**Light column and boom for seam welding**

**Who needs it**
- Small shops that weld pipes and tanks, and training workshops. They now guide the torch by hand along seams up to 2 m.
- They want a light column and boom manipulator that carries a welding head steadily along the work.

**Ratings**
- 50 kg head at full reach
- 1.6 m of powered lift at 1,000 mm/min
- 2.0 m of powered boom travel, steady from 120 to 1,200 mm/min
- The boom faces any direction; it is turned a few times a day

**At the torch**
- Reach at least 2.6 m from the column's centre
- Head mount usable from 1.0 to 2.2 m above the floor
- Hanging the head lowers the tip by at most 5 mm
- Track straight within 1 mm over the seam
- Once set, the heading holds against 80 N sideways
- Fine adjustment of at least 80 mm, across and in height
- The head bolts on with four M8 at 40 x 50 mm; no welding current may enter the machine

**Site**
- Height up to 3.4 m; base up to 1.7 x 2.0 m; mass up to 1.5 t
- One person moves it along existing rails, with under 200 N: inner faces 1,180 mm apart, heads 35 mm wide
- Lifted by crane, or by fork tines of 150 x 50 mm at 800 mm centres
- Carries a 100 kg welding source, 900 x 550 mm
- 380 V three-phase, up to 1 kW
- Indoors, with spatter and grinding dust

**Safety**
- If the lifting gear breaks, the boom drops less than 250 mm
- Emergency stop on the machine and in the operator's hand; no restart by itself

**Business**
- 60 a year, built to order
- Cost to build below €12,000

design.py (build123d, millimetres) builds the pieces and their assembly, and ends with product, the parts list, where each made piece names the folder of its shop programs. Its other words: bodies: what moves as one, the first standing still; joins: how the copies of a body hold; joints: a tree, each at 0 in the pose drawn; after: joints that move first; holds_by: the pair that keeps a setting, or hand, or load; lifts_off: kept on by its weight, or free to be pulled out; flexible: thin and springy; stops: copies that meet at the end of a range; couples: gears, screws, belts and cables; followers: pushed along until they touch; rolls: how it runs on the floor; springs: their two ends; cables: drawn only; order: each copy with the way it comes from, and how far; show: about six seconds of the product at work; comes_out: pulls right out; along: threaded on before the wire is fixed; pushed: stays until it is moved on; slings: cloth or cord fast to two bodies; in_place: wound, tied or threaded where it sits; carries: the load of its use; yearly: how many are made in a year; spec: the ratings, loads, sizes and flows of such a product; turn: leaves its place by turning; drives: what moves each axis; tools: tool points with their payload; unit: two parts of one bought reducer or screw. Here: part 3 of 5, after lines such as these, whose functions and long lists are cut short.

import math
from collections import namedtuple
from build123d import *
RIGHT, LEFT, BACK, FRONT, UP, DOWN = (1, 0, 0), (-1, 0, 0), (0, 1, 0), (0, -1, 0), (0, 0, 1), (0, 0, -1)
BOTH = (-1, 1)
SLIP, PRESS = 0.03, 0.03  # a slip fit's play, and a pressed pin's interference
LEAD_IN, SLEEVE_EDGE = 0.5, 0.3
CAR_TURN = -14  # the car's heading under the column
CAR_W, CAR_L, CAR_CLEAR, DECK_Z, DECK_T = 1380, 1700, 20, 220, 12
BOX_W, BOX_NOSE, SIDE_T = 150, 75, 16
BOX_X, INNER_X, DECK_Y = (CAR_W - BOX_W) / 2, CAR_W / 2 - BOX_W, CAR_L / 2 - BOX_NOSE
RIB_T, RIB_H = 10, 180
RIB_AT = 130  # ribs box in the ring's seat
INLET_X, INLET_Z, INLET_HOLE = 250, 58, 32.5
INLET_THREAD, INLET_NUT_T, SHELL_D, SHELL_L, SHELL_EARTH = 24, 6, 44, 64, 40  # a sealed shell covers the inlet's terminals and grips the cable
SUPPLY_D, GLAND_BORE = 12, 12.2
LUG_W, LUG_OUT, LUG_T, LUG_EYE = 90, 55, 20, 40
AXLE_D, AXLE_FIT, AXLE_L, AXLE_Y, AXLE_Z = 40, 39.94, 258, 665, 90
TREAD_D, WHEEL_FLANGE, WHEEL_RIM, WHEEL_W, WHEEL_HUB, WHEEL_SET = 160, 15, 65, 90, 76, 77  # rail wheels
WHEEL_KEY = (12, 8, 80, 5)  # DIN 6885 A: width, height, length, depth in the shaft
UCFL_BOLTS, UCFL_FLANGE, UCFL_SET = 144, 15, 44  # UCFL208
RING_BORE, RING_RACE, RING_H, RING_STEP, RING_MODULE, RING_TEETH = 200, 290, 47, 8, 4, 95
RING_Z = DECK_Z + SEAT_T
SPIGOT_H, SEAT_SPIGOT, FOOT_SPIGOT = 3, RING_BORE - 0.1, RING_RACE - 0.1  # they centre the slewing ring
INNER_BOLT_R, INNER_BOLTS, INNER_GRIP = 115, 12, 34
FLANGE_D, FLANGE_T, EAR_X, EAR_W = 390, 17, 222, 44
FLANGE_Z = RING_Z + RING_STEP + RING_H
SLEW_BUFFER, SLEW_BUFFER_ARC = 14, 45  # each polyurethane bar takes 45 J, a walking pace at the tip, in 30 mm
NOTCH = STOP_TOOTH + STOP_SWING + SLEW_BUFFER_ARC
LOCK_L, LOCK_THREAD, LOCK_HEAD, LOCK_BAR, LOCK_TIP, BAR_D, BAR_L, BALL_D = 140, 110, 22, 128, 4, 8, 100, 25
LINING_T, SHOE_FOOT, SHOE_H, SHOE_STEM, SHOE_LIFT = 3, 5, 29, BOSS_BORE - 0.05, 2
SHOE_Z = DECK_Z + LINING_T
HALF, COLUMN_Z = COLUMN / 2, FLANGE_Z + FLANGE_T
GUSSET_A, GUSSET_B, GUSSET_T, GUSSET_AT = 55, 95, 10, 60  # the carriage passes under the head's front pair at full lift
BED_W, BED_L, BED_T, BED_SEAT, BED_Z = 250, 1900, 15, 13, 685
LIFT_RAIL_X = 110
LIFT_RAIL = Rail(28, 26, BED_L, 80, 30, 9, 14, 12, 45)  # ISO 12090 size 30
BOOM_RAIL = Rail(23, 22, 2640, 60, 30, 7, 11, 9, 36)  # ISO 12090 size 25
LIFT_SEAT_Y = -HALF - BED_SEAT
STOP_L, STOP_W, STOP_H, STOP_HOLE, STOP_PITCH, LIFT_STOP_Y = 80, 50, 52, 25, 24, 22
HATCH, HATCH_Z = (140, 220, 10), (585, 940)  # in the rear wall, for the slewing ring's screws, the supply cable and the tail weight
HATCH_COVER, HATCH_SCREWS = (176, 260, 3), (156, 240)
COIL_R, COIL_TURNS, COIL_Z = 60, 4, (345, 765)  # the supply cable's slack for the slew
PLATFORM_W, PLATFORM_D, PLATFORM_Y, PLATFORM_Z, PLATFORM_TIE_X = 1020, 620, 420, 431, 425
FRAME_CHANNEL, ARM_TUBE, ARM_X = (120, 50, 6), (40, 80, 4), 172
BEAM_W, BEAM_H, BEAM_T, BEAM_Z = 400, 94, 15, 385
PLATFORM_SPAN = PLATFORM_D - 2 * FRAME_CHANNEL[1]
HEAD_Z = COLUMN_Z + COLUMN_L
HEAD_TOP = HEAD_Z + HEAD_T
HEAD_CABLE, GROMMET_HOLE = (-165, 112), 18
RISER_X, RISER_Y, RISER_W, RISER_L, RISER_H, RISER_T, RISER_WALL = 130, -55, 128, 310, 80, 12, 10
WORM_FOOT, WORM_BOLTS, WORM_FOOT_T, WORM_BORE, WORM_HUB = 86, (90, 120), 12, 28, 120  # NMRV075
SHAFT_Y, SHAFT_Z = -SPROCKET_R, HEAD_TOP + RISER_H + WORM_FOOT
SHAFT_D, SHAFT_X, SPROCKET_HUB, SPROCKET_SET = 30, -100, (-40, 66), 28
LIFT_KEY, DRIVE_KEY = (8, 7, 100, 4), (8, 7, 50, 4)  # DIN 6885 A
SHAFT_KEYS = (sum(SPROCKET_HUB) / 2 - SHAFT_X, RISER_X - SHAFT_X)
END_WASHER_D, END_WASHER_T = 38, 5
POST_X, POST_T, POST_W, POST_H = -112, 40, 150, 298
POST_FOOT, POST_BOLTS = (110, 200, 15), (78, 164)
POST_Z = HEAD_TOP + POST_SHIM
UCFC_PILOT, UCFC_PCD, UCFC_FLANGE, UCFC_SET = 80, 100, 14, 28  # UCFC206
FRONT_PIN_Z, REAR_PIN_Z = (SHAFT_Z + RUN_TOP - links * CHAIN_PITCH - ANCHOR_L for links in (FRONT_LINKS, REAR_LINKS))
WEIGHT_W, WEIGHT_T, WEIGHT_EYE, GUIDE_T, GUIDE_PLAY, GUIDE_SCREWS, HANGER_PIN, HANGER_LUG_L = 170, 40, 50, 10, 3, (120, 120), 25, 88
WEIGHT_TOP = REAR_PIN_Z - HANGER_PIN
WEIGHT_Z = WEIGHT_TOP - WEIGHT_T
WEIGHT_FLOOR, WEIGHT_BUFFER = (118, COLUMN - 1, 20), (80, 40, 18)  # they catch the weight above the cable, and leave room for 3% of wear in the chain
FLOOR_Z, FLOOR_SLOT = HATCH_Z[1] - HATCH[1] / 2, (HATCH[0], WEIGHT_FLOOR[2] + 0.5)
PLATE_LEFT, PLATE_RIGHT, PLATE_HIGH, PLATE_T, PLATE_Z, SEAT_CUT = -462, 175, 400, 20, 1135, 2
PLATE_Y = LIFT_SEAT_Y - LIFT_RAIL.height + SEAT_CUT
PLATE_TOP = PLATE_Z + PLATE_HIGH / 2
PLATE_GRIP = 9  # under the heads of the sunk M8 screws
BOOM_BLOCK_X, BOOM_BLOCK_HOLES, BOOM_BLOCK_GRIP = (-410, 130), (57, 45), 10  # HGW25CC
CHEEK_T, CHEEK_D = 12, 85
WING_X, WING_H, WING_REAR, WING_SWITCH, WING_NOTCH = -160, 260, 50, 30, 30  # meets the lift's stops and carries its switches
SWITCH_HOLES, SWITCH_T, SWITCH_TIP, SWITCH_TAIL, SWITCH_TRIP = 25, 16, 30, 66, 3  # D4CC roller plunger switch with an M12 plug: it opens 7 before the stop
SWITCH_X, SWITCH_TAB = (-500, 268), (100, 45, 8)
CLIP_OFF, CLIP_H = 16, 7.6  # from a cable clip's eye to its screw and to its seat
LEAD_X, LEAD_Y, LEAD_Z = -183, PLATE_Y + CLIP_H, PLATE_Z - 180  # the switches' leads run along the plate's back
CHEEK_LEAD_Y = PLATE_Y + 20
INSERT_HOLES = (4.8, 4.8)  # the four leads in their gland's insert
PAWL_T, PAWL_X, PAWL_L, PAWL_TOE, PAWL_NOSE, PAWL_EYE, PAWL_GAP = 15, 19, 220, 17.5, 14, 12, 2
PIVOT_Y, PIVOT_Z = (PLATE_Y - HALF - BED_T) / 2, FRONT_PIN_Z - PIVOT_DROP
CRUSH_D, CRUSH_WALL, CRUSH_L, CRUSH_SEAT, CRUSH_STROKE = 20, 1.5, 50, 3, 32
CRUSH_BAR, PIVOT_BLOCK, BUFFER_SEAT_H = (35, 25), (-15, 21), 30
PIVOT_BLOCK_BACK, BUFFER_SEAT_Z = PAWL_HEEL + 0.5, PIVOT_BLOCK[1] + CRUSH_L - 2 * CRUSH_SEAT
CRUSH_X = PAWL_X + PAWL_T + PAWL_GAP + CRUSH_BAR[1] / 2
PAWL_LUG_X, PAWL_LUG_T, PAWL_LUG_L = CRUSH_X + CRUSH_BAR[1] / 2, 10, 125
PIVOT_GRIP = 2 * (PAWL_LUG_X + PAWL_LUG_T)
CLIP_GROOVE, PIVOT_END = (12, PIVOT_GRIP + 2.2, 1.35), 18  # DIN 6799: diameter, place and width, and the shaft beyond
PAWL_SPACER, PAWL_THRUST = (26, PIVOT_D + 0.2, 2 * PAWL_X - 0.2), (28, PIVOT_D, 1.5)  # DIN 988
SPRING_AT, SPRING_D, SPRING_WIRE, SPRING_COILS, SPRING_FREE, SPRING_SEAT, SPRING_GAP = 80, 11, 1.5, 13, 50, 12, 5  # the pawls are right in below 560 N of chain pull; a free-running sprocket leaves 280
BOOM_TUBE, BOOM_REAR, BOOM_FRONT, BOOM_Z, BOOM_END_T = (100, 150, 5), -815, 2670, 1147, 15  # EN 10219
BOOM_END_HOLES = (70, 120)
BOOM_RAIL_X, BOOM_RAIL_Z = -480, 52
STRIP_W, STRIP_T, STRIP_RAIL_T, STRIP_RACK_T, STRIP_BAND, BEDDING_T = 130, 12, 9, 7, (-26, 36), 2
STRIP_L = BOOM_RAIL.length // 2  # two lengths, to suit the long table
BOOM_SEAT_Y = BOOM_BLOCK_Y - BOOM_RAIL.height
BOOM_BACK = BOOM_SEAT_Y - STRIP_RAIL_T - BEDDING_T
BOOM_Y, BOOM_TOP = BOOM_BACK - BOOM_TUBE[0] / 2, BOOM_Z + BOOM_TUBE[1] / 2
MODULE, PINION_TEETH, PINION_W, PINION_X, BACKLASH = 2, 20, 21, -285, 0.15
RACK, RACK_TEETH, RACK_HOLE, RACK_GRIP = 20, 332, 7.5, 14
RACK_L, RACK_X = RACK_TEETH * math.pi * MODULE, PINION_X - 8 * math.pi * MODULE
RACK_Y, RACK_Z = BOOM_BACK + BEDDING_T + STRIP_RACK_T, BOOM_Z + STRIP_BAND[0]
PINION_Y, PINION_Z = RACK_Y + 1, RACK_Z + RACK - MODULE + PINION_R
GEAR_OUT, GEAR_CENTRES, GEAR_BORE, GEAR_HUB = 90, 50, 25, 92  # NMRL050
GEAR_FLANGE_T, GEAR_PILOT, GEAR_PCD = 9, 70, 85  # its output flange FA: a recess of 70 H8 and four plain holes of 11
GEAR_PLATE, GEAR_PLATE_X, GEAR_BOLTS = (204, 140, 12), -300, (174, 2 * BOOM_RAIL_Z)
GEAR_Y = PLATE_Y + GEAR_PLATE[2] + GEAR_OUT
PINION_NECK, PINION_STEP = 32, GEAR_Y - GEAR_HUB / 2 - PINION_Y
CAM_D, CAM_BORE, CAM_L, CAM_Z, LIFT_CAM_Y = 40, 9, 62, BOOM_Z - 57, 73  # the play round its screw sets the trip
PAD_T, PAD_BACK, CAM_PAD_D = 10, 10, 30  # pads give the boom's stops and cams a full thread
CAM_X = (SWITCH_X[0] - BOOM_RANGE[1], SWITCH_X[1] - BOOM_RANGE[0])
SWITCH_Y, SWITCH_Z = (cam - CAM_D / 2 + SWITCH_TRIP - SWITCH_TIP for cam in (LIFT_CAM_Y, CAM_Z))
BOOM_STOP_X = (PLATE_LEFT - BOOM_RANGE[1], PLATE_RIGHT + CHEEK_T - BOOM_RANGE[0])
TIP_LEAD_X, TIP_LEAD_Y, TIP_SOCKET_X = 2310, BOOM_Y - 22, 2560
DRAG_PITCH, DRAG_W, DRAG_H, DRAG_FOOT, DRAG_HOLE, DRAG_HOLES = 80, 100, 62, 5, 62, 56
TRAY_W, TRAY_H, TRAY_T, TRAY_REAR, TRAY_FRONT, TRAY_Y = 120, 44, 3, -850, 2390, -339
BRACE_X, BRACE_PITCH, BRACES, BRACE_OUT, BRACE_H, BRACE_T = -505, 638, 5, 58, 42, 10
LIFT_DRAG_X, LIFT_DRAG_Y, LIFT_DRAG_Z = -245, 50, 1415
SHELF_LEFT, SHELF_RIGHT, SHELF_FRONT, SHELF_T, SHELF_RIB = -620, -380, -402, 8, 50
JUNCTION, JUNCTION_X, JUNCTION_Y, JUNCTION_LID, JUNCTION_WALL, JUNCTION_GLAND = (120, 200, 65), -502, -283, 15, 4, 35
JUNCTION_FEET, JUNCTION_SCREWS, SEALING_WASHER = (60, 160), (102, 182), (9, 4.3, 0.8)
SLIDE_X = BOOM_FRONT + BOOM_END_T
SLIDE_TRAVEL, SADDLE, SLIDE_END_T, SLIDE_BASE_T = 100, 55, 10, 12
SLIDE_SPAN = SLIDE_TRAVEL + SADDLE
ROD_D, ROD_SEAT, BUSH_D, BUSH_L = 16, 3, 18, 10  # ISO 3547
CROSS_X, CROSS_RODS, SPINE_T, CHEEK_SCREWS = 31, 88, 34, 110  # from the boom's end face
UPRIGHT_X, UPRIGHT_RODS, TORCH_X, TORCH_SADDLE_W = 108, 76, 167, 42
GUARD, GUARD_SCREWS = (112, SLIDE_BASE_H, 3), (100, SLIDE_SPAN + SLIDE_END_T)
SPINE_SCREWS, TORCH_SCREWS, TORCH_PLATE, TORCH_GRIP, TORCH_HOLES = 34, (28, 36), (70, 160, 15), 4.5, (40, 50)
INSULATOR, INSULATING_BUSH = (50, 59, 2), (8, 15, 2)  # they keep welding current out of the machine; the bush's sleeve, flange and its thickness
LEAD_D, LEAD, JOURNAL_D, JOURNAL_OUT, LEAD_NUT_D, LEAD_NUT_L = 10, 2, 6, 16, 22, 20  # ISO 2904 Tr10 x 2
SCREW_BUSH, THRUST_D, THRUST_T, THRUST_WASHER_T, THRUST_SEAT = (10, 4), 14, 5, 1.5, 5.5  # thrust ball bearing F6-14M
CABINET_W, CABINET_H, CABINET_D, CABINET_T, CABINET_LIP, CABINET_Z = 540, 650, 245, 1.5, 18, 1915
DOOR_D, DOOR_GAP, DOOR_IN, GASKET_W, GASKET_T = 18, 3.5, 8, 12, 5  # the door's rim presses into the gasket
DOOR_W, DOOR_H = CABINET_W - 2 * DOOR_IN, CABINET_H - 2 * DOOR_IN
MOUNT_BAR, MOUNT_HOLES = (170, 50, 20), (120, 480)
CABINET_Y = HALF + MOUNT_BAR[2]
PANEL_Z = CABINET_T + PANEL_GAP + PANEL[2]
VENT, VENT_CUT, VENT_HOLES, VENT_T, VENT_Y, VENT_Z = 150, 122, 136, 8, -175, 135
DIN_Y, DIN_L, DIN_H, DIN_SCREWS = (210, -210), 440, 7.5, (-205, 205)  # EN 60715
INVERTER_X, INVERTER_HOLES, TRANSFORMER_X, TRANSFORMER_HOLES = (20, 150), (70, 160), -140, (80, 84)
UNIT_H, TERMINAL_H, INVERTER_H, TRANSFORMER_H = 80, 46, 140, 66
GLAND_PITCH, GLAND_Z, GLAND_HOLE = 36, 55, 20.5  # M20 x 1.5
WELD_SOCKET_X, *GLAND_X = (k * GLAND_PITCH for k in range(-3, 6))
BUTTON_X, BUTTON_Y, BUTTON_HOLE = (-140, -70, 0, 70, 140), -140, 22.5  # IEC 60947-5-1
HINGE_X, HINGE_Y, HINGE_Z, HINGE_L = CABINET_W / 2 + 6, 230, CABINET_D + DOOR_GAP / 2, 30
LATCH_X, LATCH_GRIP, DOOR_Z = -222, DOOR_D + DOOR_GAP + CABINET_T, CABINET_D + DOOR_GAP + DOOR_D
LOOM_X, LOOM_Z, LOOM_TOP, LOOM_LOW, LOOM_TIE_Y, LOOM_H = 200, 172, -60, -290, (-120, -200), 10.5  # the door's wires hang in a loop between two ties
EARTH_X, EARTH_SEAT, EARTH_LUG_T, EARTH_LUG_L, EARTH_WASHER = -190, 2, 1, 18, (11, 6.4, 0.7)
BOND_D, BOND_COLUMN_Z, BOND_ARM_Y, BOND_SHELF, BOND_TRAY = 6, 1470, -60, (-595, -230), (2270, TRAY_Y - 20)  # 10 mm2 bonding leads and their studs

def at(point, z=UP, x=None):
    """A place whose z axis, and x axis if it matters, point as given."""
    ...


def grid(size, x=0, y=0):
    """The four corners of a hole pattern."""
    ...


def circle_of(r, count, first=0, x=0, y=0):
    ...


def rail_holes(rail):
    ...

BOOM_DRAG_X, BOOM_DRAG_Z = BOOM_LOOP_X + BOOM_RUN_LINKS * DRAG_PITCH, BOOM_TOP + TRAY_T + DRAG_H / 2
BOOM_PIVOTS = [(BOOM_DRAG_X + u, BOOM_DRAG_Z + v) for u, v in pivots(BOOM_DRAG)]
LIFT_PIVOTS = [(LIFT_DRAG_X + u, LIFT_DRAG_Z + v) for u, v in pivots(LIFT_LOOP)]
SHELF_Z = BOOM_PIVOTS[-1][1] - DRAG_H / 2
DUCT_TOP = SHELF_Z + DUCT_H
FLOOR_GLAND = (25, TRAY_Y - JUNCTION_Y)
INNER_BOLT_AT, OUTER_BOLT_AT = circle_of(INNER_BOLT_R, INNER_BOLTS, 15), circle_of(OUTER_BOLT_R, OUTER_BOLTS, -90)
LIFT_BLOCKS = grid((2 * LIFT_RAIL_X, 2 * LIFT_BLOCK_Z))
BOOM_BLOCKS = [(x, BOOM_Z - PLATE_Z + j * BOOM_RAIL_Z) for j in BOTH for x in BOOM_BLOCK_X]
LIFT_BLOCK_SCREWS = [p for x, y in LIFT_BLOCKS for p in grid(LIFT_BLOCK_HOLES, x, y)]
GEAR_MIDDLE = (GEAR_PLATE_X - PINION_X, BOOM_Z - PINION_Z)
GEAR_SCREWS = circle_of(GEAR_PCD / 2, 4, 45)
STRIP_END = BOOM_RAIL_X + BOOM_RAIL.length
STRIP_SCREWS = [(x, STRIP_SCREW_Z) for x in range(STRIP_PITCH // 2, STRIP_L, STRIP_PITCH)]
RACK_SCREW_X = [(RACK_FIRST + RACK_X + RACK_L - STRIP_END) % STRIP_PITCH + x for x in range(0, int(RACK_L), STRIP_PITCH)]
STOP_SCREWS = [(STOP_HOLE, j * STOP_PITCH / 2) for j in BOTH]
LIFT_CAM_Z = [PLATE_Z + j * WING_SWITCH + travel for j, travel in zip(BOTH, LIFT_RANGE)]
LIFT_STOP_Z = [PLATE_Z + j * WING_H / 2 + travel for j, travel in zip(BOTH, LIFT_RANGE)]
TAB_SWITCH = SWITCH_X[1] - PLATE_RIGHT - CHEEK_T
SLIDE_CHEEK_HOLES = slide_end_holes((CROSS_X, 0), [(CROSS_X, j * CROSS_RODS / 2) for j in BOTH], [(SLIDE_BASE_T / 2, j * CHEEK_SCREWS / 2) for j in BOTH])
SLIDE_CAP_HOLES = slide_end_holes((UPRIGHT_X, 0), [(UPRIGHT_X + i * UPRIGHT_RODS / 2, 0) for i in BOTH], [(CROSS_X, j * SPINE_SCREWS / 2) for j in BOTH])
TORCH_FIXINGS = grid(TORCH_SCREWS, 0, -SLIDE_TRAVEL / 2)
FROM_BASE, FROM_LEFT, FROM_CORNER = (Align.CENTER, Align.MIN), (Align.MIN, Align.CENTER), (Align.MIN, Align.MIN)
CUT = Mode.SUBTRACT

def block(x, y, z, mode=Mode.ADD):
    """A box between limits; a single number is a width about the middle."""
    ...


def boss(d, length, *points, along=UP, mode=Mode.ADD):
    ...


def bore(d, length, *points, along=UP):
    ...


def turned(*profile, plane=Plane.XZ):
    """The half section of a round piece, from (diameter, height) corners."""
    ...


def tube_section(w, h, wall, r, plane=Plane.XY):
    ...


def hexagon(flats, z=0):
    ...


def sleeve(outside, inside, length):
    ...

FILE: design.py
def make_rod_bush():
    return sleeve(BUSH_D + 0.04, ROD_D + 0.05, BUSH_L)


def make_screw_bush():
    return sleeve(SCREW_BUSH[0] + 0.04, JOURNAL_D, SCREW_BUSH[1])


def make_thrust_race():
    """The housing washer, with the balls in their cage."""
    return sleeve(THRUST_D, JOURNAL_D + 0.2, THRUST_T - THRUST_WASHER_T)


def make_thrust_washer():
    return sleeve(THRUST_D - 0.2, JOURNAL_D, THRUST_WASHER_T)


def make_insulating_bush():
    (d, rim, t), low = INSULATING_BUSH, 0.5 - TORCH_GRIP - INSULATOR[2]
    with BuildPart() as bush:
        revolve(turned((6.3, low), (d, low), (d, 0), (rim, 0), (rim, t), (6.3, t)), Axis.Z)
    return bush.part


# ---- Bought electrical parts

def make_limit_switch():
    """Lies on z = 0 with its plunger toward +y."""
    with BuildPart() as switch:
        block(40, (-38, 11), (0, SWITCH_T))
        fillet(switch.edges().filter_by(Axis.Z), 3)
        boss(14, 3, (0, 11, SWITCH_T / 2), along=BACK)
        boss(14, SWITCH_TAIL - 38, (0, -SWITCH_TAIL, SWITCH_T / 2), along=BACK)  # the lead's keyed plug
        bore(10, 16, (0, 14, SWITCH_T / 2), along=FRONT)
        bore(5.2, SWITCH_T, *[(i * SWITCH_HOLES / 2, 0, 0) for i in BOTH])
    return switch.part


def make_switch_plunger():
    with BuildPart() as plunger:
        boss(9.9, 23, (0, SWITCH_TIP - 4, SWITCH_T / 2), along=FRONT)
        boss(12, 5, (0, SWITCH_TIP - 6, SWITCH_T / 2 - 2.5))  # roller
    return plunger.part


def make_gland():
    with BuildPart() as gland:
        revolve(turned((0, -10), (20, -10), (20, 8), (23, 8), (23, 18), (17, 22), (0, 22)), Axis.Z)
        extrude(hexagon(24), amount=5)
        bore(GLAND_BORE, 40, (0, 0, -10))
    return gland.part


def make_gland_insert():
    with BuildPart() as insert:
        boss(GLAND_BORE + 0.8, 10, (0, 0, 11))
        bore(4.1, 22, *[(*p, 0) for p in grid(INSERT_HOLES)])
    return insert.part


def make_socket():
    with BuildPart() as socket:
        revolve(turned((0, -12), (20, -12), (20, 0), (27, 0), (27, 3), (22, 3), (22, 16), (17, 16), (17, 5), (0, 5)), Axis.Z)
        block((7, 9), 2.5, (5, 16))  # key
    return socket.part


def make_supply_inlet():
    with BuildPart() as inlet:
        revolve(turned((0, -INLET_THREAD), (32, -INLET_THREAD), (32, 0), (40, 0), (40, 5), (30, 5), (30, 34), (33, 34), (33, 50), (25, 50), (25, 30), (0, 30)), Axis.Z)
        boss(3, 14, *[(x, y, 30) for x, y in circle_of(7, 5)])
        block((-13, -10.5), 3, (30, 50))  # key
    return inlet.part


def make_inlet_shell():
    """With a gland for the cable in its end, and one for the earth lead in its side."""
    with BuildPart() as shell:
        revolve(turned((0, 0), (SHELL_D, 0), (SHELL_D, SHELL_L), (23, SHELL_L), (23, SHELL_L + 18), (17, SHELL_L + 22), (0, SHELL_L + 22)), Axis.Z)
        boss(15, SHELL_D / 2 + 16, (0, 0, SHELL_EARTH), along=RIGHT)
        revolve(turned((0, 0), (32, 0), (32, 10), (SHELL_D - 6, 10), (SHELL_D - 6, SHELL_L - 3), (0, SHELL_L - 3)), Axis.Z, mode=CUT)
        bore(GLAND_BORE, SHELL_L + 22)
        bore(4.8, SHELL_D, (0, 0, SHELL_EARTH), along=RIGHT)
    return shell.part


def make_grommet():
    with BuildPart() as grommet:
        revolve(turned((12, 2), (24, 2), (24, 0), (GROMMET_HOLE + 0.6, 0), (GROMMET_HOLE + 0.6, -7), (GROMMET_HOLE - 1, -9), (12, -9)), Axis.Z)
    return grommet.part


def make_rib_grommet():
    with BuildPart() as grommet:
        revolve(turned((GLAND_BORE, 3), (40, 3), (40, 0), (INLET_HOLE + 0.8, 0), (INLET_HOLE + 0.8, -RIB_T), (INLET_HOLE - 1, -RIB_T - 2), (GLAND_BORE, -RIB_T - 2)), Axis.Z)
    return grommet.part


def make_cable_clip():
    with BuildPart() as clip:
        with BuildSketch(Plane.XZ):
            Rectangle(CLIP_OFF + 7, 2, align=FROM_CORNER)
            with Locations((0, CLIP_H)):
                Circle(7.5)
                Circle(6.3, mode=CUT)
        extrude(amount=6, both=True)
        bore(5.3, 2, (CLIP_OFF, 0, 0))
    return clip.part


def make_loom_tie():
    with BuildPart() as tie:
        with BuildSketch(Plane.XZ):
            with Locations((0, LOOM_H)):
                Circle(7.5)
                Circle(6.3, mode=CUT)
        extrude(amount=2.4, both=True)
        block(28, 28, (0, 2))
        block(12, 12, (2, 4))
    return tie.part


def make_earth_stud():
    with BuildPart() as stud:
        boss(12, EARTH_SEAT)
        boss(6, 12)
    return stud.part


def make_earth_lug():
    with BuildPart() as lug:
        boss(11, EARTH_LUG_T)
        block((0, EARTH_LUG_L), 5, (0, EARTH_LUG_T))
        boss(5, 8, (EARTH_LUG_L, 0, 3), along=LEFT)  # crimp barrel
        bore(6.4, EARTH_LUG_T)
    return lug.part


def make_junction_box():
    (w, d, h), wall = JUNCTION, JUNCTION_WALL
    with BuildPart() as box:
        with BuildSketch():
            RectangleRounded(w, d, 6)
        extrude(amount=h)
        block(w - 2 * wall, d - 2 * wall, (wall, h), CUT)
        boss(12, h, *[(x, y, 0) for x, y in grid(JUNCTION_SCREWS)])
        block((-20, 10), (-25, 45), (wall, JUNCTION_GLAND + 10))  # terminals
        bore(4, 14, *[(x, y, h) for x, y in grid(JUNCTION_SCREWS)], along=DOWN)
        bore(4.5, wall, *[(x, y, 0) for x, y in grid(JUNCTION_FEET)])
        bore(20, wall, (*FLOOR_GLAND, 0))
        bore(20, wall, (w / 2, 0, JUNCTION_GLAND), along=LEFT)
        bore(20, wall, (0, d / 2, JUNCTION_GLAND), along=FRONT)
    return box.part


def make_junction_lid():
    w, d, _ = JUNCTION
    with BuildPart() as lid:
        with BuildSketch():
            RectangleRounded(w, d, 6)
        extrude(amount=JUNCTION_LID)
        fillet(lid.edges().group_by(Axis.Z)[-1], 2)
        block(w - 32, d - 8, (0, JUNCTION_LID - 3), CUT)
        with Locations(*[(x, y, JUNCTION_LID) for x, y in grid(JUNCTION_SCREWS)]):
            CounterBoreHole(2.25, 4, 5)
    return lid.part


def make_din_rail():
    with BuildPart() as rail:
        block(DIN_L, 27, (0, DIN_H))
        block(DIN_L, 35, (DIN_H - 1, DIN_H))
        block(DIN_L, 25, (1, DIN_H), CUT)
        bore(4.5, 1, *[(x, 0, 0) for x in DIN_SCREWS])
    return rail.part


def din_unit(w, h, d, poles):
    """A housing that clips over an EN 60715 rail, with a row of terminal screws on each shoulder."""
    with BuildPart() as unit:
        block(w, h, (3, 0.7 * d))
        block(w, h / 2, (0.7 * d, d))
        block(w, 35, (DIN_H - 1, DIN_H), CUT)
        block(w, 33.6, (3, DIN_H), CUT)
        with Locations((0, 0, 0.7 * d)):
            with GridLocations(w / poles, 0.75 * h, poles, 2):
                Cylinder(2.5, 8, mode=CUT)
    return unit.part


def make_breaker():
    with BuildPart() as breaker:
        add(din_unit(54, UNIT_H, 75, 3))
        block(50, (2, 10), (75, 85))
    return breaker.part


def make_contactor():
    return din_unit(45, UNIT_H, 92, 4)


def make_phase_monitor():
    return din_unit(22.5, UNIT_H, 95, 3)


def make_relay():
    return din_unit(29, UNIT_H, 72, 4)


def make_terminal_strip():
    return din_unit(350, TERMINAL_H, 56, 42)


def make_inverter():
    with BuildPart() as inverter:
        block(85, 172, (0, 3))
        block(85, INVERTER_H, (3, 135))
        block(60, (0, 55), (135, 140))  # keypad
        with Locations((0, 0, 14)):
            with GridLocations(9, 0, 8, 1):
                Box(5, INVERTER_H, 18, mode=CUT)  # heat sink
        bore(4.5, 3, *[(x, y, 0) for x, y in grid(INVERTER_HOLES)])
    return inverter.part

def make_transformer():
    with BuildPart() as transformer:
        block(62, TRANSFORMER_H, (14, 72))
        fillet(transformer.edges().filter_by(Axis.Z), 8)
        block(96, 40, (3, 84))
        block(96, 98, (0, 3))
        bore(4.5, 3, *[(x, y, 0) for x, y in grid(TRANSFORMER_HOLES)])
    return transformer.part


def make_outlet_filter():
    with BuildPart() as grille:
        with BuildSketch():
            RectangleRounded(VENT, VENT, 5)
        extrude(amount=VENT_T)
        block(VENT_CUT - 2, VENT_CUT - 2, (-10, 0))
        with GridLocations(58, 14, 2, 8):
            Box(52, 8, 30, mode=CUT)
        bore(4.5, VENT_T, *[(x, y, 0) for x, y in grid((VENT_HOLES, VENT_HOLES))])
    return grille.part


def make_filter_fan():
    with BuildPart() as fan:
        block(VENT_CUT - 2, VENT_CUT - 2, (-48, -10))
        bore(114, 38, (0, 0, -48))
        boss(50, 38, (0, 0, -48))
        add(make_outlet_filter())
    return fan.part


def panel_unit(*head):
    """A 22 mm operator; head is its outline in front of the door."""
    with BuildPart() as unit:
        revolve(turned((0, -45), (20, -45), (20, -16), (22, -16), (22, 0), (29, 0), *head, (0, head[-1][1])), Axis.Z)
    return unit.part


def make_stop_button():
    return panel_unit((29, 10), (20, 10), (20, 18), (40, 18), (40, 26), (30, 31))


def make_jog_button():
    return panel_unit((29, 10), (23, 11), (23, 13))


def make_start_button():
    return panel_unit((29, 6), (24, 14), (14, 17))


def make_selector():
    with BuildPart() as selector:
        add(panel_unit((29, 10), (24, 12)))
        block(7, 24, (12, 26))
    return selector.part


def make_pendant():
    """Its magnet lies on z = 0; stop button, speed knob, display and six buttons."""
    with BuildPart() as pendant:
        block(80, 240, (0, 42))
        fillet(pendant.edges().filter_by(Axis.Z), 12)
        block(48, (42, 64), (41, 42), CUT)
        boss(34, 16, (0, 92, 42))
        boss(22, 12, (0, 20, 42))
        boss(20, 5, *[(i * 18, -20 - 34 * k, 42) for i in BOTH for k in range(3)])
        boss(16, 25, (0, -120, 21), along=FRONT)
    return pendant.part


def make_hinge_pin_leaf():
    with BuildPart() as leaf:
        boss(12, HINGE_L, along=FRONT)
        block((-6, -3), (-HINGE_L, 0), (-18, 0))
        boss(6, 22, along=BACK)
    return leaf.part


def make_hinge_eye_leaf():
    with BuildPart() as leaf:
        boss(11.6, HINGE_L, along=BACK)
        block((-6, -3), (0, HINGE_L), (0, 16))
        block((-6 - DOOR_IN, -6), (0, HINGE_L), (7, 16))
        bore(6.1, 24, along=BACK)
    return leaf.part


def make_latch_body():
    with BuildPart() as body:
        revolve(turned((12, -18), (22, -18), (22, 0), (28, 0), (26, 4), (12, 4)), Axis.Z)
    return body.part


def make_latch_spindle():
    with BuildPart() as spindle:
        revolve(turned((0, -LATCH_GRIP), (16, -LATCH_GRIP), (16, -18), (11.9, -18), (11.9, 4), (18, 4), (18, 8), (0, 8)), Axis.Z)
        block(34, 6, (8, 24))
        block(8, 8, (-LATCH_GRIP - 3.5, -LATCH_GRIP))
        bore(5, 14, (0, 0, -LATCH_GRIP - 3.5))
    return spindle.part


def make_latch_cam():
    with BuildPart() as cam:
        block(18, (-9, 40), (-LATCH_GRIP - 4, -LATCH_GRIP))
        block(8.1, 8.1, (-LATCH_GRIP - 4, -LATCH_GRIP), CUT)
        with BuildSketch(Plane.XZ.offset(-40)):
            Polygon((2, -LATCH_GRIP), (9, -LATCH_GRIP - 2.5), (9, -LATCH_GRIP), align=None)  # ramps draw the door onto its gasket
            mirror(about=Plane.YZ)
        extrude(amount=24, mode=CUT)
    return cam.part


def make_door_gasket():
    with BuildPart() as gasket:
        extrude(tube_section(DOOR_W + 8, DOOR_H + 8, GASKET_W, GASKET_W + 1), amount=GASKET_T)
    return gasket.part


# ---- Standard parts

def make_cap_screw(d, length):
    head, key = {4: (7, 3), 5: (8.5, 4), 6: (10, 5), 8: (13, 6), 10: (16, 8), 12: (18, 10), 16: (24, 14)}[d]  # ISO 4762
    with BuildPart() as screw:
        revolve(turned((0, -length), (d - 1.2, -length), (d, 0.6 - length), (d, 0), (head, 0), (head, 0.9 * d), (head - 0.2 * d, d), (0, d)), Axis.Z)
        extrude(hexagon(key, d), amount=-0.55 * d, mode=CUT)
    return screw.part


def make_hex_bolt(d, length):
    flats, head = {10: (16, 6.4), 14: (21, 8.8)}[d]  # ISO 4017
    with BuildPart() as bolt:
        revolve(turned((0, -length), (d - 1.2, -length), (d, 0.6 - length), (d, 0), (0, 0)), Axis.Z)
        extrude(hexagon(flats), amount=head)
    return bolt.part


def make_dome_screw(d, length, head, high):
    with BuildPart() as screw:
        revolve(turned((0, -length), (d - 1.2, -length), (d, 0.6 - length), (d, 0), (head, 0), (head, 0.2 * high), (0.85 * head, 0.6 * high), (0.5 * head, high), (0, high)), Axis.Z)
        extrude(hexagon(0.6 * d, high), amount=-0.6 * high, mode=CUT)
    return screw.part


def make_countersunk_screw(d, length):
    with BuildPart() as screw:
        revolve(turned((0, -length), (d - 1.2, -length), (d, 0.6 - length), (d, -0.62 * d), (2.24 * d, 0), (0, 0)), Axis.Z)  # ISO 10642
        extrude(hexagon(0.6 * d), amount=-0.4 * d, mode=CUT)
    return screw.part


def make_set_screw(d, length):
    with BuildPart() as screw:
        revolve(turned((0, -length), (d - 1.2, -length), (d, 0.6 - length), (d, 0), (0, 0)), Axis.Z)  # ISO 4026
        extrude(hexagon(d / 2), amount=-0.4 * length, mode=CUT)
    return screw.part


def make_thumb_screw():
    with BuildPart() as screw:
        revolve(turned((0, -16), (6, -16), (6, 0), (12, 0), (12, 14), (28, 14), (28, 19), (26, 20), (0, 20)), Axis.Z)
    return screw.part


def make_nut(d, flats, high):
    with BuildPart() as nut:
        extrude(hexagon(flats), amount=high)
        bore(d, high)
    return nut.part


def make_washer(outside, inside, t):
    with BuildPart() as washer:
        boss(outside, t)
        bore(inside, t)
    return washer.part


def make_dowel(d, length):
    with BuildPart() as pin:
        boss(d, length)  # ISO 2338 m6
        chamfer(pin.edges().filter_by(GeomType.CIRCLE), LEAD_IN)
    return pin.part


def make_e_clip():
    with BuildPart() as clip:
        boss(23, 1.3)
        bore(CLIP_GROOVE[0], 1.3)
        block((0, 12), 10.2, (0, 1.3), CUT)
    return clip.part


def make_key(key):
    """Lies as in its seat on a shaft along z, its underside at x = 0."""
    with BuildPart() as feather:
        with BuildSketch(Plane.YZ):
            SlotOverall(key[2], key[0], rotation=90)
        extrude(amount=key[1])
    return feather.part


def make_ball_knob():
    with BuildPart() as ball:
        Sphere(BALL_D / 2)
        bore(BAR_D, BALL_D, (0, 0, 4), along=DOWN)
    return ball.part


# ---- Where each copy stands

CAR = Rot(0, 0, CAR_TURN)
SHAFT = at((0, SHAFT_Y, SHAFT_Z), RIGHT, UP)
PLATE = at((0, PLATE_Y, PLATE_Z), FRONT)
PIVOT = at((0, PIVOT_Y, PIVOT_Z), RIGHT)
PINION = at((PINION_X, PINION_Y, PINION_Z), BACK, DOWN)
GEAR_MOUNT = at((PINION_X, PLATE_Y + GEAR_PLATE[2], PINION_Z), FRONT)
PLATFORM = Pos(0, PLATFORM_Y + PLATFORM_D / 2, PLATFORM_Z - FRAME_CHANNEL[0] / 2)
BOX = Pos(JUNCTION_X, JUNCTION_Y, DUCT_TOP)
TIP = Pos(SLIDE_X, BOOM_Y, BOOM_Z)
CABINET = at((0, CABINET_Y, CABINET_Z), BACK, LEFT)
POST_FACE = SHAFT * Pos(0, 0, POST_X + POST_T / 2)

WHEEL_AT = grid((2 * BOX_X, 2 * AXLE_Y))
AXLES = [CAR * at((x, y, AXLE_Z), RIGHT if x > 0 else LEFT, DOWN) for x, y in WHEEL_AT]
WHEEL_BEARINGS = [CAR * at((x + k * BOX_W / 2, y, AXLE_Z), (k, 0, 0), (0, k, 0)) for x, y in WHEEL_AT for k in BOTH]
EARS = [(EAR_X, 0), (-EAR_X, 0)]
LOCKS = [*[Pos(*ear, SHOE_Z + SHOE_H + LOCK_TIP) * Rot(0, 0, 40) for ear in EARS], CAR * at((-BOX_X, AXLE_Y + TREAD_D / 2 + LOCK_TIP, AXLE_Z), BACK)]
HATCHES = [at((0, HALF, z), BACK) for z in HATCH_Z]
CRUSH_AXES = [Pos(i * CRUSH_X, PIVOT_Y, PIVOT_Z) for i in BOTH]
STRIPS = [at((STRIP_END - k * STRIP_L, BOOM_BACK + BEDDING_T, BOOM_Z), BACK, LEFT) for k in range(2)]
LIFT_RAILS = [at((i * LIFT_RAIL_X, LIFT_SEAT_Y, BED_Z), FRONT) for i in BOTH]
BOOM_RAILS = [at((BOOM_RAIL_X, BOOM_SEAT_Y, BOOM_Z + j * BOOM_RAIL_Z), BACK, UP) for j in BOTH]
BOOM_RUNNERS = [at((x, BOOM_SEAT_Y, PLATE_Z + z), BACK, UP) for x, z in BOOM_BLOCKS]
RACK_SEAT = at((RACK_X + RACK_L, RACK_Y, RACK_Z), BACK, LEFT)
STOPS = [at((-HALF, LIFT_STOP_Y, z), LEFT, (0, 0, j)) for j, z in zip(BOTH, LIFT_STOP_Z)] + [at((x, BOOM_BACK + PAD_T, BOOM_Z), BACK, (i, 0, 0)) for i, x in zip(BOTH, BOOM_STOP_X)]
SWITCHES = [at((WING_X, SWITCH_Y, PLATE_Z + j * WING_SWITCH), LEFT, UP) for j in BOTH] + [at((x, PLATE_Y, SWITCH_Z), FRONT) for x in SWITCH_X]
ANCHORS = [at((0, 2 * SHAFT_Y, FRONT_PIN_Z), RIGHT, UP), at((0, 0, REAR_PIN_Z), RIGHT, UP)]
SHAFT_ENDS = [SHAFT * Pos(0, 0, RISER_X + WORM_HUB / 2), PINION * Pos(0, 0, PINION_STEP + GEAR_HUB)]
SPRINGS = [at((i * (PAWL_X + PAWL_T / 2), PLATE_Y - SPRING_SEAT, PIVOT_Z - SPRING_AT), BACK) for i in BOTH]
CAMS = [at((-HALF, LIFT_CAM_Y, z), LEFT) for z in LIFT_CAM_Z] + [at((x, BOOM_BACK + PAD_T, CAM_Z), BACK) for x in CAM_X]
DRAG_ENDS = [at((x, LIFT_DRAG_Y, z), LEFT, UP) for x, z in (LIFT_PIVOTS[0], LIFT_PIVOTS[-1])] + [Pos(x, TRAY_Y, z) for x, z in (BOOM_PIVOTS[0], BOOM_PIVOTS[-1])]
DRAG_SCREWS = [(DRAG_HOLE, j * DRAG_HOLES / 2) for j in BOTH]
BOX_GLANDS = [BOX * at((JUNCTION[0] / 2, 0, JUNCTION_GLAND), RIGHT), BOX * at((0, JUNCTION[1] / 2, JUNCTION_GLAND), BACK), BOX * at((*FLOOR_GLAND, 0), DOWN)]
GUIDE_SEAT = at((0, 0, WEIGHT_Z), DOWN)
SLIDE_OUT = SLIDE_SPAN / 2 + SLIDE_END_T
CHEEKS = [TIP * at((0, j * SLIDE_OUT, 0), (0, -j, 0)) for j in BOTH]
CAPS = [TIP * at((0, 0, k * SLIDE_OUT), (0, 0, -k)) for k in BOTH]
SADDLES = [TIP * at((CROSS_X, -SADDLE / 2, 0), BACK, UP), TIP * at((UPRIGHT_X, 0, SADDLE - SLIDE_SPAN / 2), DOWN)]
GUARD_SEAT = TIP * at((UPRIGHT_X, SADDLE / 2, 0), BACK)
TORCH_SEAT = TIP * at((TORCH_X + INSULATOR[2], 0, 0), RIGHT)
SCREW_ENDS = [end * Pos(x, 0, 0) for ends, x in ((CHEEKS, CROSS_X), (CAPS, UPRIGHT_X)) for end in ends]
LEAD_SCREWS = [TIP * at((CROSS_X, 0, 0), BACK, UP), TIP * at((UPRIGHT_X, 0, 0), UP, BACK)]
KNOBS = [screw * Pos(0, 0, SLIDE_OUT + 0.5) for screw in LEAD_SCREWS]
SLIDE_END_SCREWS = [end * at((*hole.at[:2], 0), DOWN) for ends, holes in ((CHEEKS, SLIDE_CHEEK_HOLES), (CAPS, SLIDE_CAP_HOLES)) for end in ends for hole in holes if hole.kind == "drill"]
VENTS = [CABINET * at((i * CABINET_W / 2, -i * VENT_Y, VENT_Z), (i, 0, 0), (0, 0, -i)) for i in BOTH]
FLOOR_HOLES = [CABINET * at((x, -CABINET_H / 2, GLAND_Z), FRONT) for x in (*GLAND_X, WELD_SOCKET_X)]
DOOR_HOLES = [CABINET * Pos(x, y, DOOR_Z) for x, y in (*[(x, BUTTON_Y) for x in BUTTON_X], (LATCH_X, 0))]
HINGES = [CABINET * Pos(HINGE_X, j * HINGE_Y, HINGE_Z) for j in BOTH]
EARTHS = [CAR * at((INLET_X + 100, RIB_T - DECK_Y, INLET_Z), BACK, LEFT), CABINET * at((EARTH_X, CABINET_T - CABINET_H / 2, GLAND_Z), BACK),
          CABINET * at((LOOM_X, BUTTON_Y + 70, DOOR_Z - CABINET_T), DOWN, FRONT), at((-GLAND_X[0], HALF, BOND_COLUMN_Z), BACK, UP),
          DRAG_ENDS[1] * Pos(DRAG_HOLE, BOND_ARM_Y - LIFT_DRAG_Y, -DRAG_H / 2), Pos(*BOND_SHELF, SHELF_Z), at((*BOND_TRAY, BOOM_TOP + TRAY_T), UP, LEFT)]


def on(places, points, z=0):
    """A pattern of points at height z on each of several places."""
    return [place * Pos(x, y, z) for place in places for x, y in points]


def on_rail(*xs, row=0):
    return on([CABINET], [(x, DIN_Y[row]) for x in xs], PANEL_Z)


PLACES = {
    "Deck": [CAR * Pos(0, 0, DECK_Z - DECK_T)],
    "Side plate": [CAR * at((i * BOX_X + k * (BOX_W - SIDE_T) / 2 - SIDE_T / 2, 0, CAR_CLEAR), RIGHT) for i in BOTH for k in BOTH],
    "Box end": [CAR * at((x, y + SIDE_T / 2, CAR_CLEAR), FRONT) for x, y in grid((2 * BOX_X, CAR_L - SIDE_T)) if x > 0 or y < 0],
    "Brake end": [CAR * at((-BOX_X, CAR_L / 2, CAR_CLEAR), FRONT)],
    "Cross plate": [CAR * at((0, y + RIB_T / 2, DECK_Z - DECK_T), FRONT) for y in (RIB_T / 2 - DECK_Y, -RIB_AT, RIB_AT, DECK_Y - RIB_T / 2)],
    "Seat rib": [CAR * at((i * RIB_AT - RIB_T / 2, 0, DECK_Z - DECK_T), RIGHT) for i in BOTH],
    "Lifting lug": [CAR * at((x, y, DECK_Z - LUG_T), UP, RIGHT if y > 0 else LEFT) for x, y in grid((2 * INNER_X - LUG_W, 2 * DECK_Y))],
    "Ring seat": [CAR * Pos(0, 0, DECK_Z)],
    "Wheel": on(AXLES, [(0, 0)], -WHEEL_W / 2),
    "Axle": AXLES,
    "Wheel key": on(AXLES, [(AXLE_D / 2 - WHEEL_KEY[3], 0)]),
    "Wheel set screw": [axle * at((AXLE_D / 2 - WHEEL_KEY[3] + WHEEL_KEY[1] + 16, 0, WHEEL_SET - WHEEL_W / 2), RIGHT) for axle in AXLES],
    "Wheel bearing": WHEEL_BEARINGS,
    "Wheel bearing ring": [place * Rot(0, 0, -90) for place in WHEEL_BEARINGS],
    "Axle set screw": [place * at((0, -AXLE_FIT / 2 - 8, UCFL_SET), FRONT) for place in WHEEL_BEARINGS],
    "Wheel bearing bolt": on(WHEEL_BEARINGS, [(i * UCFL_BOLTS / 2, 0) for i in BOTH], UCFL_FLANGE),
    "Supply inlet": [CAR * at((INLET_X, -DECK_Y, INLET_Z), FRONT)],
    "Inlet nut": [CAR * at((INLET_X, RIB_T - DECK_Y, INLET_Z), BACK)],
    "Inlet shell": [CAR * at((INLET_X, RIB_T + INLET_NUT_T - DECK_Y, INLET_Z), BACK)],
    "Rib grommet": [CAR * at((INLET_X, -RIB_AT - RIB_T / 2, INLET_Z), FRONT)],
    "Stop ring": [CAR * Pos(0, 0, DECK_Z)],
    "Slew buffer": [CAR * Pos(0, 0, DECK_Z) * Rot(0, 0, 90 + start) for start in (-NOTCH, NOTCH - SLEW_BUFFER_ARC)],
    "Slew inner ring": [CAR * Pos(0, 0, RING_Z)],
    "Slew outer ring": [Pos(0, 0, RING_Z)],
    "Inner ring screw": on([CAR], INNER_BOLT_AT, RING_Z + INNER_GRIP),
    "Slew stop screw": [at((*OUTER_BOLT_AT[0], RING_Z + RING_STEP - 6), DOWN)],
    "Washer": [Pos(*OUTER_BOLT_AT[0], RING_Z + RING_STEP - z) for z in (3, 6)],
    "Foot flange": [Pos(0, 0, FLANGE_Z)],
    "Flange screw": on([Pos()], OUTER_BOLT_AT, COLUMN_Z),
    "Lock screw": LOCKS,
    "Lock pad": LOCKS,
    "Lock boss": on([Pos()], EARS, FLANGE_Z),
    "Lock shoe": on([Pos()], EARS, SHOE_Z),
    "Lock lining": on([Pos()], EARS, DECK_Z),
    "Tommy bar": [lock * at((-BAR_L / 2, 0, LOCK_BAR), RIGHT) for lock in LOCKS],
    "Ball knob": [lock * at((i * (BAR_L / 2 - 4), 0, LOCK_BAR), (i, 0, 0)) for lock in LOCKS for i in BOTH],
    "Column tube": [Pos(0, 0, COLUMN_Z)],
    "Hatch cover": HATCHES,
    "Hatch screw": on(HATCHES, grid(HATCH_SCREWS), HATCH_COVER[2]),
    "Gusset": [*[Rot(0, 0, turn) * at((HALF, j * GUSSET_AT - way[1] * GUSSET_T / 2, z), way, edge)
                 for z, way, edge, turns in ((COLUMN_Z, FRONT, RIGHT, (270,)), (HEAD_Z, BACK, RIGHT, (0, 180)), (HEAD_Z, FRONT, DOWN, (90, 270))) for turn in turns for j in BOTH],
               at(((PLATE_LEFT + SHELF_RIGHT) / 2, PLATE_Y - PLATE_T, SHELF_Z - SHELF_T), LEFT, DOWN)],
    "Rail bed": [at((0, -HALF, BED_Z), FRONT)],
    "Lift rail": LIFT_RAILS,
    "Lift rail screw": on(LIFT_RAILS, [(0, y) for y in rail_holes(LIFT_RAIL)], LIFT_RAIL.h - LIFT_RAIL.sink_depth),
    "Stop block": STOPS,
    "Stop screw": on(STOPS, STOP_SCREWS, STOP_H),
    "Platform beam": [at((0, HALF, BEAM_Z), BACK)],
    "Platform arm": [at((i * ARM_X, HALF + BEAM_T, BEAM_Z), BACK, LEFT) for i in BOTH],
    "Platform rail": [PLATFORM * Rot(0, 0, turn) * at((PLATFORM_SPAN / 2, 0, 0), BACK, UP) for turn in (270, 90)],
    "Platform tie": [PLATFORM * Rot(0, 0, turn) * at((-PLATFORM_TIE_X, 0, 0), BACK, UP) for turn in (0, 180)],
    "Cabinet bar": [at((0, HALF, CABINET_Z + j * MOUNT_HOLES[1] / 2), BACK) for j in BOTH],
    "Head plate": [Pos(0, 0, HEAD_Z)],
    "Riser wall": [at((RISER_X + i * (RISER_W - RISER_WALL) / 2 - RISER_WALL / 2, RISER_Y, HEAD_TOP), RIGHT) for i in BOTH],
    "Riser top": [Pos(RISER_X, RISER_Y, HEAD_TOP + RISER_H - RISER_T)],
    "Post shim": [Pos(POST_X, SHAFT_Y, HEAD_TOP)],
    "Post foot": [Pos(POST_X, SHAFT_Y, POST_Z)],
    "Bearing post": [at((POST_X - POST_T / 2, SHAFT_Y, POST_Z + POST_FOOT[2]), RIGHT)],
    "Post bolt": on([Pos(POST_X, SHAFT_Y, POST_Z)], grid(POST_BOLTS), POST_FOOT[2]) + on([POST_FACE], circle_of(UCFC_PCD / 2, 4, 45), UCFC_FLANGE),
    "Head bearing": [POST_FACE],
    "Head bearing ring": [POST_FACE],
    "Shaft set screw": [POST_FACE * at(((SHAFT_D - SLIP) / 2 + 6, 0, UCFC_SET), RIGHT)],
    "Lift gearmotor": [Pos(RISER_X, SHAFT_Y, SHAFT_Z)],
    "Lift output": [SHAFT * Pos(0, 0, RISER_X)],
    "Reducer foot screw": on([Pos(RISER_X, SHAFT_Y, SHAFT_Z)], grid(WORM_BOLTS), WORM_FOOT_T - WORM_FOOT),
    "Reducer foot nut": [at((x, y, HEAD_TOP + RISER_H - RISER_T), DOWN, BACK) for x, y in grid(WORM_BOLTS, RISER_X, SHAFT_Y)],
    "Lift shaft": [SHAFT * Pos(0, 0, SHAFT_X)],
    "Lift key": [SHAFT * Pos(d / 2 - LIFT_KEY[3], 0, SHAFT_X + z) for d, z in zip((SHAFT_D, WORM_BORE), SHAFT_KEYS)],
    "Drive key": [PINION * Pos(GEAR_BORE / 2 - DRIVE_KEY[3], 0, PINION_STEP + GEAR_HUB / 2)],
    "End washer": SHAFT_ENDS,
    "End bolt": on(SHAFT_ENDS, [(0, 0)], END_WASHER_T),
    "Sprocket": [SHAFT],
    "Sprocket set screw": [SHAFT * at((SHAFT_D / 2 - DRIVE_KEY[3] + DRIVE_KEY[1] + 12, 0, SPROCKET_SET), RIGHT)],
    "Lift chain": [SHAFT],
    "Chain anchor": ANCHORS,
    "Anchor pin": ANCHORS,
    "Weight slab": [Pos(0, 0, WEIGHT_Z)],
    "Weight guide": [GUIDE_SEAT],
    "Guide screw": on([GUIDE_SEAT], grid(GUIDE_SCREWS), GUIDE_T - 0.08),
    "Hanger lug": [at((x, 0, WEIGHT_TOP), RIGHT) for x in (-PAWL_X - PAWL_T, PAWL_X)],
    "Weight floor": [Pos(0, 0, FLOOR_Z)],
    "Weight buffer": [Pos(0, 0, FLOOR_Z + WEIGHT_FLOOR[2])],
    "Lift block": [at((x, LIFT_SEAT_Y, PLATE_Z + z), FRONT) for x, z in LIFT_BLOCKS],
    "Carriage plate": [PLATE],
    "Carriage screw": on([PLATE], LIFT_BLOCK_SCREWS, PLATE_GRIP),
    "Carriage cheek": [at((PLATE_RIGHT, PLATE_Y - PLATE_T, PLATE_Z), RIGHT)],
    "Carriage wing": [at((WING_X, PLATE_Y, PLATE_Z), RIGHT)],
    "Switch tab": [at((SWITCH_X[0] + TAB_SWITCH, PLATE_Y, SWITCH_Z), BACK, LEFT), at((SWITCH_X[1] - TAB_SWITCH, PLATE_Y + SWITCH_TAB[2], SWITCH_Z), FRONT)],
    "Limit switch": SWITCHES,
    "Switch plunger": SWITCHES,
    "Switch screw": on(SWITCHES, [(i * SWITCH_HOLES / 2, 0) for i in BOTH], SWITCH_T),
    "Pawl": [PIVOT * Pos(0, 0, x) for x in (-PAWL_X - PAWL_T, PAWL_X)],
    "Pawl lug": [PIVOT * Pos(0, 0, x) for x in (-PAWL_LUG_X - PAWL_LUG_T, PAWL_LUG_X)],
    "Pawl pivot": [PIVOT * Pos(0, 0, -PIVOT_GRIP / 2)],
    "Pivot clip": [PIVOT * Pos(0, 0, CLIP_GROOVE[1] - PIVOT_GRIP / 2) * Rot(0, 0, -90)],
    "Pawl spacer": [PIVOT * Pos(0, 0, -PAWL_SPACER[2] / 2)],
    "Pawl washer": [PIVOT * Pos(0, 0, i * (PAWL_X + PAWL_T + PAWL_GAP / 2) - PAWL_THRUST[2] / 2) for i in BOTH] + [PIVOT * Pos(0, 0, PIVOT_GRIP / 2)],
    "Pawl spring": SPRINGS,
    "Pivot block": CRUSH_AXES,
    "Crush tube": on(CRUSH_AXES, [(0, 0)], PIVOT_BLOCK[1] - CRUSH_SEAT),
    "Buffer seat": on(CRUSH_AXES, [(0, 0)], BUFFER_SEAT_Z),
    "Shelf post": [at((PLATE_LEFT, PLATE_Y, PLATE_TOP), FRONT)],
    "Shelf": [Pos(SHELF_RIGHT, PLATE_Y, SHELF_Z - SHELF_T)],
    "Duct": [BOX * Rot(180, 0, 0)],
    "Chain stand": [at((LIFT_DRAG_X + DRAG_H / 2, LIFT_DRAG_Y, LIFT_DRAG_Z + DRAG_HOLE), RIGHT, DOWN)],
    "Chain arm": [at((LIFT_PIVOTS[-1][0] + DRAG_H / 2, LIFT_DRAG_Y, LIFT_PIVOTS[-1][1] + DRAG_HOLE), RIGHT, UP)],
    "Lift drag chain": [at((LIFT_DRAG_X, LIFT_DRAG_Y, LIFT_DRAG_Z), FRONT)],
    "Boom drag chain": [at((BOOM_DRAG_X, TRAY_Y, BOOM_DRAG_Z), FRONT)],
    "Drag chain end": DRAG_ENDS,
    "Drag chain screw": on(DRAG_ENDS[:3], DRAG_SCREWS, DRAG_FOOT - DRAG_H / 2),
    "Shelf screw": on(DRAG_ENDS[3:], DRAG_SCREWS, DRAG_FOOT - DRAG_H / 2),
    "Shelf nut": [DRAG_ENDS[3] * at((*p, -DRAG_H / 2 - SHELF_T), DOWN) for p in DRAG_SCREWS],
    "Tray nut": [at((BOOM_DRAG_X + DRAG_HOLE, TRAY_Y - DRAG_HOLES / 2, BOOM_TOP), DOWN)],
    "Junction box": [BOX],
    "Junction lid": [BOX * Pos(0, 0, JUNCTION[2])],
    "Sealing washer": on([BOX], grid(JUNCTION_FEET), JUNCTION_WALL),
    "Junction foot screw": on([BOX], grid(JUNCTION_FEET), JUNCTION_WALL + SEALING_WASHER[2]),
    "Junction lid screw": on([BOX], grid(JUNCTION_SCREWS), JUNCTION[2] + JUNCTION_LID - 5),
    "Gland": [*FLOOR_HOLES[:-1], at((COIL_R, HALF, COIL_Z[1]), BACK), Pos(0, 0, RING_Z + SPIGOT_H), *BOX_GLANDS],
    "Gland insert": BOX_GLANDS[:1],
    "Grommet": [Pos(*HEAD_CABLE, HEAD_TOP), at((PLATE_RIGHT + CHEEK_T, CHEEK_LEAD_Y, LEAD_Z), RIGHT), Pos(TIP_LEAD_X, TIP_LEAD_Y, BOOM_TOP + TRAY_T)],
    "Gear plate": [GEAR_MOUNT],
    "Gear screw": on([GEAR_MOUNT], GEAR_SCREWS, GEAR_PLATE[2] - 0.1),
    "Gear nut": [GEAR_MOUNT * at((*p, -GEAR_FLANGE_T), DOWN) for p in GEAR_SCREWS],
    "Gear plate bolt": [GEAR_MOUNT * at((x, y, 0), DOWN) for x, y in grid(GEAR_BOLTS, *GEAR_MIDDLE)],
    "Boom gearmotor": [Pos(PINION_X, GEAR_Y, PINION_Z)],
    "Boom output": [PINION * Pos(0, 0, PINION_STEP + GEAR_HUB / 2)],
    "Pinion shaft": [PINION],
    "Boom block": BOOM_RUNNERS,
    "Boom block screw": [runner * at((x, y, BOOM_RAIL.height - BOOM_BLOCK_GRIP), DOWN) for runner in BOOM_RUNNERS for x, y in grid(BOOM_BLOCK_HOLES)],
    "Boom tube": [Pos(0, BOOM_Y, BOOM_Z)],
    "Boom end plate": [at((x, BOOM_Y, BOOM_Z), RIGHT) for x in (BOOM_REAR - BOOM_END_T, BOOM_FRONT)],
    "Rail strip": STRIPS,
    "Strip bedding": STRIPS,
    "Strip screw": on(STRIPS, STRIP_SCREWS, STRIP_RACK_T - 0.08),
    "Boom rail": BOOM_RAILS,
    "Boom rail screw": on(BOOM_RAILS, [(0, y) for y in rail_holes(BOOM_RAIL)], BOOM_RAIL.h - BOOM_RAIL.sink_depth),
    "Rack": [RACK_SEAT],
    "Rack screw": on([RACK_SEAT], [(x, RACK_HOLE) for x in RACK_SCREW_X], RACK_GRIP),
    "Stop pad": on(STOPS[2:], [(0, 0)], -PAD_T),
    "Cam pad": on(CAMS[2:], [(0, 0)], -PAD_T),
    "Trip cam": CAMS,
    "Cam screw": on(CAMS, [(0, 0)], CAM_L),
    "Rear tray": [Pos(0, TRAY_Y, BOOM_TOP)],
    "Front tray": [Pos(0, TRAY_Y, BOOM_TOP)],
    "Tray brace": [at((BRACE_X + k * BRACE_PITCH, BOOM_BACK - BOOM_TUBE[0], BOOM_TOP), RIGHT, FRONT) for k in range(BRACES)],

    "Socket": [FLOOR_HOLES[-1], at((TIP_SOCKET_X, BOOM_BACK, BOOM_Z), BACK)],
    "Slide base": [TIP * at((0, 0, 0), RIGHT)],
    "Slide base screw": on([TIP * at((0, 0, 0), RIGHT)], grid(BOOM_END_HOLES), SLIDE_BASE_T - 0.1),
    "Slide cheek": CHEEKS,
    "Slide cap": CAPS,
    "Slide guard": [GUARD_SEAT],
    "Guard screw": on([GUARD_SEAT], grid(GUARD_SCREWS), GUARD[2]),
    "Cross saddle": SADDLES[:1],
    "Torch saddle": SADDLES[1:],
    "Torch insulator": [TORCH_SEAT * Pos(0, -SLIDE_TRAVEL / 2, -INSULATOR[2])],
    "Torch plate": [TORCH_SEAT],
    "Insulating bush": on([TORCH_SEAT], TORCH_FIXINGS, TORCH_GRIP),
    "Torch washer": on([TORCH_SEAT], TORCH_FIXINGS, TORCH_GRIP + INSULATING_BUSH[2]),
    "Slide rod": [TIP * at((CROSS_X, 0, j * CROSS_RODS / 2), BACK) for j in BOTH] + [TIP * Pos(UPRIGHT_X + i * UPRIGHT_RODS / 2, 0, 0) for i in BOTH],
    "Rod bush": [saddle * Pos(i * rods / 2, 0, z) for saddle, rods in zip(SADDLES, (CROSS_RODS, UPRIGHT_RODS)) for z in (0, SADDLE - BUSH_L) for i in BOTH],
    "Screw bush": SCREW_ENDS,
    "Thrust race": on(SCREW_ENDS, [(0, 0)], SLIDE_END_T - THRUST_SEAT),
    "Thrust washer": on(SCREW_ENDS, [(0, 0)], SLIDE_END_T - THRUST_SEAT + THRUST_T - THRUST_WASHER_T),
    "Lead screw": LEAD_SCREWS,
    "Lead nut": on(SADDLES, [(0, 0)], SADDLE - LEAD_NUT_L),
    "Slide knob": KNOBS,
